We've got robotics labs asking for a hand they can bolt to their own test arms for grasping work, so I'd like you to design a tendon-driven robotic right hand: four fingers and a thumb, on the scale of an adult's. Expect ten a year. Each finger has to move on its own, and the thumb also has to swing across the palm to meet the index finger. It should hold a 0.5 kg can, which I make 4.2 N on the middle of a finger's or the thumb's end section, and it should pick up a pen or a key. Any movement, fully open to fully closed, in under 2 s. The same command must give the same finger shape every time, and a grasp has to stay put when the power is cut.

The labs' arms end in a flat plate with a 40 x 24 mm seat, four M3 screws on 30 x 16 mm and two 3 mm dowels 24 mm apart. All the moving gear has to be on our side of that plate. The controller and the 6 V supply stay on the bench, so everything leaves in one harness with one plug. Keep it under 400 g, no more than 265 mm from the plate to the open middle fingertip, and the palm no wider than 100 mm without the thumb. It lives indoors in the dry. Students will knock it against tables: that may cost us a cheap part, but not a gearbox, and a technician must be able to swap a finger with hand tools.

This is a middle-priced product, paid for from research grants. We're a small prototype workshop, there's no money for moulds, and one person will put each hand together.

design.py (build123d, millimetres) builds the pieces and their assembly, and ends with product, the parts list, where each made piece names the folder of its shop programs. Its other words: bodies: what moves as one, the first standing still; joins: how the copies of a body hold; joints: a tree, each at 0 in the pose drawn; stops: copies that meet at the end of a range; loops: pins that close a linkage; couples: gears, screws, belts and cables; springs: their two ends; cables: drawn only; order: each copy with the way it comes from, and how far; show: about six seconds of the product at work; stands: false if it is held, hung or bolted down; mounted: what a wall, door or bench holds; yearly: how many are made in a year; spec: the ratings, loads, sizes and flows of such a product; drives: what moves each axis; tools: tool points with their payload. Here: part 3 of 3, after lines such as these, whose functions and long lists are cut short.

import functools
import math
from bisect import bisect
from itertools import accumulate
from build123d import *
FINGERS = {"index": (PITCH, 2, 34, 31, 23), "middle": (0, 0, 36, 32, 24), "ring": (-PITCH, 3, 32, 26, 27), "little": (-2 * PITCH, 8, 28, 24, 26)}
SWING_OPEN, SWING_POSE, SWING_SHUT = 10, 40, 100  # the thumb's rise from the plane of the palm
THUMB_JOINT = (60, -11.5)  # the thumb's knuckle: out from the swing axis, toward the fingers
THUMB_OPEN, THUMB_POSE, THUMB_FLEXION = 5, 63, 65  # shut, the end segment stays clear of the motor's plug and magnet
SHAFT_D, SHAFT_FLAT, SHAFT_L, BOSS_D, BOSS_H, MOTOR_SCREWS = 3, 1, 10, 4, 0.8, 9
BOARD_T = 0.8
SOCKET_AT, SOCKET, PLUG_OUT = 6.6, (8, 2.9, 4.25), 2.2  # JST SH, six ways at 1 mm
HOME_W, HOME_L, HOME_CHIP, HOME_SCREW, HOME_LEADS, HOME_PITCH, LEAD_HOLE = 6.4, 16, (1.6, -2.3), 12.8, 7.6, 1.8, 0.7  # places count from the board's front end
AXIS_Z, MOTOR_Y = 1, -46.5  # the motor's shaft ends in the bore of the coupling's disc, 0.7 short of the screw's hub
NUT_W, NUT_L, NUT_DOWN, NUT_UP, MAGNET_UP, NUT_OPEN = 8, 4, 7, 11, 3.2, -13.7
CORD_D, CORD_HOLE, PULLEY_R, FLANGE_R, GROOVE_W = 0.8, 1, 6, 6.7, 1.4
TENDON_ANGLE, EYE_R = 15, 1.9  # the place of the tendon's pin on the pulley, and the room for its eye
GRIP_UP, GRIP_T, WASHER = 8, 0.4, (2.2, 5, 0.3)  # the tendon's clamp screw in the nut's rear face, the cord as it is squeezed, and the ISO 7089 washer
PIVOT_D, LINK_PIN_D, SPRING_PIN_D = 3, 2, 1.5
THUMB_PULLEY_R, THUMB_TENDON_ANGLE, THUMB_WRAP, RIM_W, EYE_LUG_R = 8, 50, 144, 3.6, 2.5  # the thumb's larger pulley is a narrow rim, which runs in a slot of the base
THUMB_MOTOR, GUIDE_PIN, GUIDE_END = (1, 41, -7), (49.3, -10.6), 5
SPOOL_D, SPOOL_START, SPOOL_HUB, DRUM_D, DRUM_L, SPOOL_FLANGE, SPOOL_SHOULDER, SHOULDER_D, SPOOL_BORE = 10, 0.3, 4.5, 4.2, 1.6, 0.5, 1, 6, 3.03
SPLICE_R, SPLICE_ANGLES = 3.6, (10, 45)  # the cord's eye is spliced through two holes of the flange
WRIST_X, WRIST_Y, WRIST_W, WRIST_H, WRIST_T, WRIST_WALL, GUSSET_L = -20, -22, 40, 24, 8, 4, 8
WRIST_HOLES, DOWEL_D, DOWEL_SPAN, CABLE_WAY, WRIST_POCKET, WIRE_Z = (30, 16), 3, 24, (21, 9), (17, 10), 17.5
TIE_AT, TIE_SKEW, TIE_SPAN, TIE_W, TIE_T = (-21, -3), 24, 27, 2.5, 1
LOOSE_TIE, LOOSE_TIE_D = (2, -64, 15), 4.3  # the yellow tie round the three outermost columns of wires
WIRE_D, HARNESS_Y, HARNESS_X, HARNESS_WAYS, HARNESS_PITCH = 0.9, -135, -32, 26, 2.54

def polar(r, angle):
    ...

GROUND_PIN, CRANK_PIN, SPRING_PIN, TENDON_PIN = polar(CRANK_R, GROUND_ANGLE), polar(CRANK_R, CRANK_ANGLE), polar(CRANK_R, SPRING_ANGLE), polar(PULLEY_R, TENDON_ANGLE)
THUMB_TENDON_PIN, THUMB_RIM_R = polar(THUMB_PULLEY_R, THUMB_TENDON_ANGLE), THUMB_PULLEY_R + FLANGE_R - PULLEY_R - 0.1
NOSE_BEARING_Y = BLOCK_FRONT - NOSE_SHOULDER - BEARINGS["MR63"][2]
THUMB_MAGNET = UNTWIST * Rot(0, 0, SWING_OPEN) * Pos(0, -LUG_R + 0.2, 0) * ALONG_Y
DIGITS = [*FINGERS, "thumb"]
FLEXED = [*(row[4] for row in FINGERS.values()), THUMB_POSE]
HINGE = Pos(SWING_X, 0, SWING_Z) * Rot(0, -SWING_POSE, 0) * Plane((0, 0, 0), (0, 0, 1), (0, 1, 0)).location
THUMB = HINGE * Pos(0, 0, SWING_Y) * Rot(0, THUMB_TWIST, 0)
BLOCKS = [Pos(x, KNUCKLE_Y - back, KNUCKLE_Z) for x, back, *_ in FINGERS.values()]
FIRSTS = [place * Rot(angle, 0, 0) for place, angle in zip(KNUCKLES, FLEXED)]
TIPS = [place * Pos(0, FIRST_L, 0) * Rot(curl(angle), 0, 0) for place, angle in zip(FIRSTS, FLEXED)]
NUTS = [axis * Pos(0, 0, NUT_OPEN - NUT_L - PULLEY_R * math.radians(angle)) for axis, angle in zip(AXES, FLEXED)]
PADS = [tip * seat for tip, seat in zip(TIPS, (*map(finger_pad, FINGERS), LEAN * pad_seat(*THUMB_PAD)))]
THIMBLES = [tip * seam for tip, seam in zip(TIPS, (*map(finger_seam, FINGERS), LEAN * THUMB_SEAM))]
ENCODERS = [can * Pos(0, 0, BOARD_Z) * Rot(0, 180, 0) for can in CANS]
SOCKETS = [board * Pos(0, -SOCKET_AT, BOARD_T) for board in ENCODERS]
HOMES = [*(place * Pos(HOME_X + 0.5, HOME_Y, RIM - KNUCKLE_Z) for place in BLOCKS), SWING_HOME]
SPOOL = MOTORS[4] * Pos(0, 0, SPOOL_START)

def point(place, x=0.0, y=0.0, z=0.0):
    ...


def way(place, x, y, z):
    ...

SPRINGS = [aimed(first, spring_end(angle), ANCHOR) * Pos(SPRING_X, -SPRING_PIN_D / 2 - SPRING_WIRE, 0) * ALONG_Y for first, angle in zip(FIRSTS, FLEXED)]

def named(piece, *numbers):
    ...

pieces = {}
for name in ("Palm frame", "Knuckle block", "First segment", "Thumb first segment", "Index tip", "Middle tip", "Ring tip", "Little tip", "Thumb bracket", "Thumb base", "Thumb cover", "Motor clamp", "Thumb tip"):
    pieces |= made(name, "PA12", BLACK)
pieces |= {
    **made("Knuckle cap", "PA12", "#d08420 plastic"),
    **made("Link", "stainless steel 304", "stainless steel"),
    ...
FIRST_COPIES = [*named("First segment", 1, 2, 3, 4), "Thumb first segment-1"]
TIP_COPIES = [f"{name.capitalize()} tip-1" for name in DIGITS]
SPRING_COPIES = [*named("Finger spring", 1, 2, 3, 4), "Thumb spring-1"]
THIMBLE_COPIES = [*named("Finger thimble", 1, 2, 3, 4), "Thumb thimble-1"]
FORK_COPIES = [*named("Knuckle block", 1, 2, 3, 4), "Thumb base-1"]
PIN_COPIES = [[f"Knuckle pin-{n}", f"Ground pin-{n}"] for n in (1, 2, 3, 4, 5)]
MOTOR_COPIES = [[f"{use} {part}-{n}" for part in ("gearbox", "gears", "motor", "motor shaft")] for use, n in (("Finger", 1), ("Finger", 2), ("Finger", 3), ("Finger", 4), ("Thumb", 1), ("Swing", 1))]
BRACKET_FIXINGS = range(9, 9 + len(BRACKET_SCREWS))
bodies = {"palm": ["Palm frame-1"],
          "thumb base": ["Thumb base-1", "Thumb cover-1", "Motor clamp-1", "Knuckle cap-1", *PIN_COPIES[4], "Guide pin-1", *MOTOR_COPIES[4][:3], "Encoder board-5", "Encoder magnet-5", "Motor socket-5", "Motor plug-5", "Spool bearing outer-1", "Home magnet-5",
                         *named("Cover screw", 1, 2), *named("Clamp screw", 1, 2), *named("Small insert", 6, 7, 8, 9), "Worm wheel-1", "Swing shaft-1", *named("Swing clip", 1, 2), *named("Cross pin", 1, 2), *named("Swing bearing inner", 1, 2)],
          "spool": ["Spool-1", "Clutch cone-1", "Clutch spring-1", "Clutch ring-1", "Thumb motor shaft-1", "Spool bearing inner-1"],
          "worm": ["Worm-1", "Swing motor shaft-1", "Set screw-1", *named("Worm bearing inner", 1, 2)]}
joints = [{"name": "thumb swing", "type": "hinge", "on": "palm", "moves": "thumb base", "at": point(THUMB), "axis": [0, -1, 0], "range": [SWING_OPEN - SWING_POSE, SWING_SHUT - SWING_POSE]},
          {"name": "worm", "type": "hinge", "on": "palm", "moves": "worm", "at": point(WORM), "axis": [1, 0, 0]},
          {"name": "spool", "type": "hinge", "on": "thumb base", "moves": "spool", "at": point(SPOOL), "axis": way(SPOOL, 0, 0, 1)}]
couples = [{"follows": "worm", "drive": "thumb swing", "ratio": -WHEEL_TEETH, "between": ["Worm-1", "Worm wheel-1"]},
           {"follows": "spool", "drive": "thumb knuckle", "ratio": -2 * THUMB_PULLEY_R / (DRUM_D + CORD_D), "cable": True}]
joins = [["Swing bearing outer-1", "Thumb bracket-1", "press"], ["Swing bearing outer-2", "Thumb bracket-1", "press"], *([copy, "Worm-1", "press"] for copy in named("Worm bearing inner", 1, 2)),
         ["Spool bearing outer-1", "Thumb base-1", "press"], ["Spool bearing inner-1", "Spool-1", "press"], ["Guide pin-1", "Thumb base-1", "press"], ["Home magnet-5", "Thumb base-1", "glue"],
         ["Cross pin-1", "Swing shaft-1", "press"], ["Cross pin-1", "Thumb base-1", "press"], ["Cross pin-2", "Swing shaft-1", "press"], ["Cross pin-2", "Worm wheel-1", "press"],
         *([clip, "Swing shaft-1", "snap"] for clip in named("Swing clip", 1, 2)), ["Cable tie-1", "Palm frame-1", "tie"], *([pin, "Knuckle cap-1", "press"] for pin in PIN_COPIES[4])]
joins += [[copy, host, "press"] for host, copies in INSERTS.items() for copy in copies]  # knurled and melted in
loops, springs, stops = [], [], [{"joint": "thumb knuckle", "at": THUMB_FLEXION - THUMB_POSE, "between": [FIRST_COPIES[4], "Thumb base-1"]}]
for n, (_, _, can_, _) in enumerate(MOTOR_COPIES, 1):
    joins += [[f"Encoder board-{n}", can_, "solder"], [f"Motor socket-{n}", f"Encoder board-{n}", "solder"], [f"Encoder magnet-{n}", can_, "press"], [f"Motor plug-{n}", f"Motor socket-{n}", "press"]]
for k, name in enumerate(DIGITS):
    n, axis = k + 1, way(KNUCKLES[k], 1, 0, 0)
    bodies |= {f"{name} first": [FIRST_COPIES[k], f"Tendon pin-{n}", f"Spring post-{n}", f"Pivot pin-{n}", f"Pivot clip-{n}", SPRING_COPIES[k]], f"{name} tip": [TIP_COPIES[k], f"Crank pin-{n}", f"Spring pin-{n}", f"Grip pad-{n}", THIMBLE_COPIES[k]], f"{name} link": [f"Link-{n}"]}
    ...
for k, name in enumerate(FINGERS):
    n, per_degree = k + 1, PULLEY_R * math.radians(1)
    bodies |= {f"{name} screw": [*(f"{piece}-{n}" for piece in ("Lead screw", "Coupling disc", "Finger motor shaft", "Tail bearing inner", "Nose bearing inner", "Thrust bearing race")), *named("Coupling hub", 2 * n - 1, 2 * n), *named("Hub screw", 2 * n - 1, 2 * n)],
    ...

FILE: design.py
def route(d, finish, *stations):
    """A cable through (body, place) or (body, place, direction); a missing direction follows the neighbours."""
    spots, through = [Vector(station[1]) for station in stations], []
    for k, station in enumerate(stations):
        heading = Vector(station[2]) if len(station) > 2 else (spots[k + 1] - spots[k]).normalized() + (spots[k] - spots[k - 1]).normalized()
        through.append([station[0], spots[k], heading.normalized()])
    return {"d": d, "finish": finish, "through": through}


def on_pulley(owner, place, angle, r=PULLEY_R):
    return owner, point(place, 0, *polar(r, angle)), way(place, 0, *polar(1, angle - 90))


def eye(owner, first, at=TENDON_PIN, lead=TENDON_ANGLE):
    """The tendon's spliced eye round its pin."""
    pin, r = first * Pos(0, *at) * Rot(lead, 0, 0), (LINK_PIN_D + CORD_D) / 2
    return [(owner, point(pin, 0, *polar(r, angle)), way(pin, 0, *polar(1, angle - 90))) for angle in (30, -60, -150, -220)]


def tendons():
    """Fingers: 0.8 mm braided Vectran, 700 N, which doesn't creep. It is bedded in at 150 N, drawn taut, clamped under a washer on the nut's rear face at 0.15 N m,
    and knotted hard against the nut's front face, so that it can't slip. A knock goes through nut and thrust bearing into the block, not into the gearbox.
    Thumb: 0.8 mm braided UHMWPE, 800 N, which bears the small drum and pin, with an eye spliced at each end; the clutch pays it out above about 80 N"""
    cord, bend = PULLEY_R - AXIS_Z, CORD_D / 2 + 0.05
    for k, name in enumerate(FINGERS):
        nut = [((0, cord + CORD_D / 2, -GRIP_T / 2), (0, -1, 1)), ((0, cord, 0.7), (0, 0, 1)), ((0, cord, NUT_L), (0, 0, 1))]
        slot = ("palm", point(BLOCKS[k], 0, NOSE_BEARING_Y, PULLEY_R), (0, 1, 0))
        yield route(CORD_D, "black fabric", *((f"{name} nut", point(NUTS[k], *at), way(NUTS[k], *heading)) for at, heading in nut), slot, on_pulley(f"{name} first", FIRSTS[k], 45), *eye(f"{name} first", FIRSTS[k]))
    drum, level, guide = (DRUM_D + CORD_D) / 2, SPOOL_HUB + DRUM_L / 2, PIVOT_D / 2 + bend
    splice = [("spool", point(SPOOL, *polar(SPLICE_R, angle), SPOOL_HUB + DRUM_L + SPOOL_FLANGE / 2), way(SPOOL, 0, 0, side)) for angle, side in zip(SPLICE_ANGLES, (1, -1))]
    wound = [("spool" if angle < 0 else "thumb base", point(SPOOL, *polar(drum + 0.05, angle), level - (angle + 90) / 450), way(SPOOL, *polar(1, angle + 90), 0)) for angle in range(-270, 91, 90)]
    rounded = [("thumb base", point(THUMB * Pos(-0.6, *GUIDE_PIN), 0, *polar(guide, angle)), way(THUMB, 0, *polar(1, angle + 90))) for angle in (-90, -27)]
    yield route(CORD_D, "black fabric", *splice, *wound, *rounded, *(on_pulley("thumb base", THUMB * Pos(0, *THUMB_JOINT), angle, THUMB_PULLEY_R) for angle in (153, 140)),
                *eye("thumb first", FIRSTS[4], THUMB_TENDON_PIN, THUMB_TENDON_ANGLE))


def bunch(starts, column, finishes, *course, under_tie=True):
    """Wires that leave side by side, follow a course as one bunch, lie in their columns of three under the tie and through the wrist, and hang loose to the plug."""
    for k, (start, finish) in enumerate(zip(starts, finishes)):
        slot = 3 * column + k
        across_, up = 1.15 * (k // 3 - (len(starts) // 3 - 1) / 2), 1.15 * (k % 3 - 1)
        lane, height = WRIST_X + 1.15 * (slot // 3 - 8), WIRE_Z + up
        spots = [Vector(start[-1][1]), *(Vector(spot) for spot in course), Vector(lane, TIE_AT[1] if under_tie else WRIST_Y, height)]
        along = []
        for before, spot, after in zip(spots, spots[1:], spots[2:]):
            heading = (after - before).normalized()
            side = heading.cross(Vector(0, 0, -1)).normalized()
            along.append(("palm", spot + side * across_ + heading.cross(side) * up))
        spread = slot / 50
        loose = [("palm", (left + (right - left) * spread + stray * math.sin(2.4 * slot + y), y, z + 0.45 * stray * math.sin(1.7 * slot - y))) for y, left, right, z, stray in TAIL]
        pin = (HARNESS_X + HARNESS_PITCH * (slot // 2 - (HARNESS_WAYS - 1) / 2), HARNESS_Y, HARNESS_PITCH * (slot % 2 + 0.5))
        if under_tie:
            along.append(("palm", (lane, TIE_AT[1] + (lane - TIE_AT[0]) * math.tan(math.radians(TIE_SKEW)), height), (-0.1, -1, 0)))
        if column >= 14:
            loose.insert(1, ("palm", Vector(LOOSE_TIE) + (1.15 * (slot // 3 - 15), 0, up), (0, -1, 0)))
        yield route(WIRE_D, f"{finish} plastic", *start, *along, ("palm", (lane, WRIST_Y + WRIST_T, height), (0, -1, 0)), ("palm", (lane, WRIST_Y, height), (0, -1, 0)), *loose, ("palm", pin, (0, -1, 0)))


def from_plug(k, owner="palm"):
    return [[(owner, point(SOCKETS[k], x - 2.5, 0, SOCKET[2] + PLUG_OUT), way(SOCKETS[k], 0, 0, 1))] for x in range(6)]


def from_board(k):
    return [[("palm", point(HOMES[k], x * HOME_PITCH, -HOME_LEADS, BOARD_T), (0, 0, 1)), ("palm", point(HOMES[k], x * 1.2, -HOME_LEADS - 4, BOARD_T + 4), way(HOMES[k], 0, -1, 0))] for x in (-1, 0, 1)]


# Rails, both from the bench controller through the harness plug:
#   6 V 8 A for the motors, behind a 6.3 A fuse and the stop switch; 3.3 V 0.1 A for the Hall sensors.
# Index and middle motors: first DRV8833, A and B. Ring and little: the second. Thumb and swing: the third. The bridges limit at 1 A, the thumb's at 0.31 A, the swing's at 0.9 A.
# A grasp closes at 0.35 A (the thumb's knuckle at 0.23 A) and squeezes for 0.3 s at the limit; then screws, worm and the thumb's 1000:1 gearbox, which doesn't run backward, hold unpowered.
# A resettable fuse on each encoder board (holds 0.35 A, trips at 0.75 A) cuts a motor that a hung controller leaves stalled; the thumb's, at 0.4 W, bears that.
# Each motor's bunch, 28 AWG: motor 1, 3.3 V, encoder A, encoder B, ground, motor 2; A and B go to counter inputs with pull-ups.
# Each home sensor's bunch: 3.3 V, ground and its output, to an input with a pull-up; the switches are unipolar, and each magnet is glued with the pole outward that trips its switch.
# The thumb's knuckle homes on its shut stop by current, with the fingers open.
# Brakes and fans: none.
MOTOR_WIRES = ("#b02a30", "#3f62c8", "#8d6cc4", "#d8d8e0", "#141414", "#4a7ad8")
THUMB_WIRES = ("#c48ab8", "#5a8ae0", "#2c9a50", "#d8d8e0", "#9a78c8", "#b02a30")
HOME_WIRES, SWING_HOME_WIRES = ("#8a2430", "#141414", "#a03a48"), ("#e0d020",) * 3
TAIL = ((-48, -36, -4, 15, 1.5), (-78, -40, 6, 12, 8), (-106, -50, -6, 8, 9))  # loose wires: y, left, right, height, how far they stray

cables = [*tendons(),
          *bunch(from_board(3), 0, HOME_WIRES, (-50, 62, 20), (-49, 32, 20), (-40, 12, 20)),
          *bunch(from_plug(3), 1, MOTOR_WIRES, (-39, 24, 15), (-33, 9, 17.5)),
          *bunch(from_board(2), 3, HOME_WIRES, (-30, 66, 20), (-30, 40, 20), (-31, 20, 22)),
          *bunch(from_plug(2), 4, MOTOR_WIRES, (-23, 32, 19), (-25, 23, 24), (-25, 10, 23)),
          *bunch(from_plug(5), 6, MOTOR_WIRES[::-1], (-33, 12, 11), (-27, 5, 14)),
          *bunch(from_board(1), 8, HOME_WIRES, (-10, 70, 20), (-10, 46, 22), (-13, 28, 27), (-19, 11, 24)),
          *bunch(from_plug(1), 9, MOTOR_WIRES, (-1, 36.5, 19.5), (-5, 29, 25), (-14, 12, 26)),
          *bunch(from_board(0), 11, HOME_WIRES, (10, 68, 20), (10, 48, 24), (2, 31, 30), (-11, 12, 29)),
          *bunch(from_plug(4, "thumb base"), 12, THUMB_WIRES, (30, 49, 48), (18, 53, 39), (5, 38, 35), (-9, 12, 32)),
          *bunch(from_plug(0), 14, MOTOR_WIRES, (16, 35.5, 17), (8, 33, 25), (0, 21, 28), (-9, 8, 25)),
          *bunch(from_board(4), 16, SWING_HOME_WIRES, (-4, 5, 27), (-9, -5, 24), under_tie=False)]


def put(copies, place=Location(), toward=None, travel=15, **more):
    """One step of the order: toward is the side that it comes from, in that place's axes."""
    return {"put": [copies] if isinstance(copies, str) else copies, **({"from": way(place, *toward), "travel": travel} if toward else {}), **more}


def group(name, *steps):
    return {"group": name, "steps": list(steps)}


WORLD, UP, DOWN, AHEAD, BEHIND, RIGHT, LEFT = Location(), (0, 0, 1), (0, 0, -1), (0, 1, 0), (0, -1, 0), (1, 0, 0), (-1, 0, 0)


def motor_steps(k):
    n = k + 1
    return [put(MOTOR_COPIES[k]), group(f"encoder {n}", put(f"Encoder board-{n}"), put(f"Motor socket-{n}", ENCODERS[k], UP)), put(f"@encoder {n}", ENCODERS[k], UP), put(f"Encoder magnet-{n}", ENCODERS[k], UP)]


def digit_steps(k):
    """The tendon's pin goes through its eye."""
    n, first = k + 1, FIRSTS[k]
    return [group(f"digit {n}", put(FIRST_COPIES[k]), put(f"Tendon pin-{n}", first, LEFT),
                  group(f"tip {n}", put(TIP_COPIES[k]), put(f"Grip pad-{n}", PADS[k], UP, 5), put(THIMBLE_COPIES[k], THIMBLES[k], UP, 20),
                        put(f"Link-{n}", TIPS[k], BEHIND), put(SPRING_COPIES[k], SPRINGS[k], UP), put(named("Crank pin", n) + named("Spring pin", n), first, LEFT)),
                  put(f"@tip {n}", first, AHEAD, 45), put(f"Pivot pin-{n}", first, RIGHT), put(f"Pivot clip-{n}", first, UP, 8), put(f"Spring post-{n}", first, UP)),
            put(f"@digit {n}", first, AHEAD, 20)]


def bearing(use, n):
    return [f"{use} bearing inner-{n}", f"{use} bearing outer-{n}"]


DROPPED_IN = [[0, -4.5, 0], [0, 0, 20]]  # into the nut's guide from above, and then forward
order = [put("Palm frame-1"), put(named("Small insert", 1, 2, 3, 4, 5), WORLD, UP), put("Home board-5", WORLD, UP), put("Board screw-5", WORLD, UP), put(named("Wrist insert", 1, 2, 3, 4), WORLD, BEHIND)]
for k, name in enumerate(FINGERS):
    n = k + 1
    order += [group(f"motor {n}", *motor_steps(k)), put(f"@motor {n}", path=[[0, -2 * BOSS_H, 0], [0, 0, 25]]), put(named("Motor screw", 2 * n - 1, 2 * n), WORLD, AHEAD, 40),
              put([*named("Coupling hub", 2 * n - 1, 2 * n), f"Coupling disc-{n}"], WORLD, AHEAD, 40), put(f"Hub screw-{2 * n - 1}", WORLD, UP),
              group(name, put(FORK_COPIES[k]), put(named("Frame insert", 2 * n - 1, 2 * n), WORLD, DOWN), put(bearing("Nose", n), WORLD, BEHIND, 30), put([f"Thrust bearing race-{n}", f"Thrust bearing seat-{n}"], path=DROPPED_IN),
                    group(f"nut {n}", put(f"Tendon nut-{n}"), put(f"Home magnet-{n}", WORLD, LEFT)), put(f"@nut {n}", path=DROPPED_IN), put(f"Lead screw-{n}", WORLD, BEHIND, 30), put(bearing("Tail", n), WORLD, BEHIND),
                    *digit_steps(k), put(PIN_COPIES[k], WORLD, LEFT), put(f"Tendon turn-{n}", in_place="wound"), put(f"Tendon washer-{n}", WORLD, BEHIND), put(f"Tendon screw-{n}", WORLD, BEHIND)),
              put(f"@{name}", WORLD, AHEAD, 30), put(named("Frame screw", 2 * n - 1, 2 * n), WORLD, DOWN), put(f"Hub screw-{2 * n}", WORLD, UP),
              put(f"Home board-{n}", WORLD, UP), put(f"Board screw-{n}", WORLD, UP), put(f"Motor plug-{n}", path=[[0, -3.5, 0], [0, 0, 20]])]
order += [group("swing", put("Thumb bracket-1"), put(named("Frame insert", *BRACKET_FIXINGS), WORLD, DOWN), put(named("Small insert", 10, 11), WORLD, RIGHT),
                put(bearing("Swing", 1), WORLD, BEHIND), put(bearing("Swing", 2), WORLD, AHEAD),
                group("swing drive", *motor_steps(5)), put("@swing drive", WORLD, LEFT, 40), put(named("Swing motor screw", 1, 2), WORLD, RIGHT, 35),
                group("worm", put("Worm-1"), put(bearing("Worm", 1), WORLD, LEFT), put(bearing("Worm", 2), WORLD, RIGHT)), put("@worm", WORLD, RIGHT, 30),
                put("Worm plate-1", WORLD, RIGHT), put(named("Plate screw", 1, 2), WORLD, RIGHT), put("Set screw-1", WORLD, UP), put("Worm wheel-1", WORLD, UP, 20),
                group("thumb", put("Thumb base-1"), put(named("Small insert", 6, 7), THUMB, LEFT), put(named("Small insert", 8, 9), THUMB, RIGHT), put("Home magnet-5", THUMB * THUMB_MAGNET, DOWN),
                      put(bearing("Spool", 1), THUMB, UP, 40), put("Guide pin-1", THUMB, LEFT),
                      group("clutch", put("Spool-1"), *(put(f"Clutch {part}-1", SPOOL, DOWN, 8) for part in ("cone", "spring", "ring"))),
                      group("thumb drive", *motor_steps(4), put("@clutch", SPOOL, UP)), put("@thumb drive", THUMB, UP, 40),
                      put("Motor clamp-1", THUMB, RIGHT, 20), put(named("Clamp screw", 1, 2), THUMB, RIGHT), put("Motor plug-5", SOCKETS[4], UP, 8),
                      *digit_steps(4), put("Knuckle cap-1", THUMB, DOWN), put(PIN_COPIES[4], THUMB, LEFT), put("Thumb cover-1", THUMB, LEFT), put(named("Cover screw", 1, 2), THUMB, LEFT)),
                put("@thumb", HINGE, AHEAD, 25), put("Swing shaft-1", WORLD, BEHIND, 35), put(named("Cross pin", 1, 2), HINGE, RIGHT, 25), put(named("Swing clip", 1, 2), HINGE, LEFT, 8)),
          put("@swing", WORLD, RIGHT, 65), put(named("Frame screw", *BRACKET_FIXINGS), WORLD, DOWN), put("Motor plug-6", WORLD, LEFT, 8), put("Harness plug-1", WORLD, UP), put("Cable tie-1", in_place="tied"), put("Loose tie-1", in_place="tied")]


def grasp(seconds, fingers, thumb, swing):
    move = {f"{name} knuckle": angle - drawn for name, angle, drawn in zip(DIGITS, (*fingers, thumb), FLEXED)}
    return {"move": {**move, "thumb swing": swing - SWING_POSE}, "seconds": seconds}


product = {
    "name": "Tendon-driven robotic hand",
    "yearly": 10,
    "pieces": pieces, "bodies": bodies, "joins": joins, "joints": joints, "stops": stops, "loops": loops, "couples": couples, "springs": springs, "cables": cables, "order": order,
    # Gearbox torque at the closing current and at the bridge's limit, N mm: fingers 15 and 47, thumb 135 and 185, swing 29 and 90.
    # Screw with its toe 21% efficient, spool with its pin 85%, worm 37%. A return spring takes up to 0.03 N m of a knuckle's torque, and the pivots 0.06 in a full grip.
    "drives": [*({"joint": f"{name} knuckle", "by": [MOTOR_COPIES[k][0], MOTOR_COPIES[k][3]], "rated": 0.17, "peak": 0.53, "speed": 65} for k, name in enumerate(FINGERS)),
               {"joint": "thumb knuckle", "by": ["Thumb gearbox-1", "Thumb motor shaft-1"], "rated": 0.36, "peak": 0.5, "speed": 57},
               {"joint": "thumb swing", "by": ["Swing gearbox-1", "Swing motor shaft-1"], "rated": 0.21, "peak": 0.66, "speed": 80}],
    "tools": [{"on": copy, "at": point(tip, 0, 30, 6), "payload_kg": 0.1} for copy, tip in zip(TIP_COPIES, TIPS)],  # 0.5 kg in the grip, shared by five digits
    "show": [grasp(1.1, (2, 2, 2, 2), 3, 12),  # open hand
             grasp(1.2, (63, 20, 14, 10), 49, 74),  # pinch, tip to tip, so that both tendons press
             grasp(0.7, (50, 50, 50, 50), 41, 83),
             grasp(0.7, (64, 64, 85, 85), 48, 83),  # three-finger grasp
             grasp(0.9, (50, 50, 60, 60), 33, 30),
             grasp(0.8, (88, 88, 88, 88), 59, 36),  # fist
             grasp(1.3, FLEXED[:4], THUMB_POSE, SWING_POSE)],
    "stands": False, "mounted": ["Palm frame-1"],
    "spec": {"grams": 290, "volts": 6, "mates": [["Wrist insert-1", "M3"]],  # the mass is an estimate
             "loads": [{"on": copy, "newtons": 4.2, "at": point(tip, 0, 30, 6), "way": way(tip, 0, 0, -1)} for copy, tip in zip(TIP_COPIES[::4], TIPS[::4])]},
}
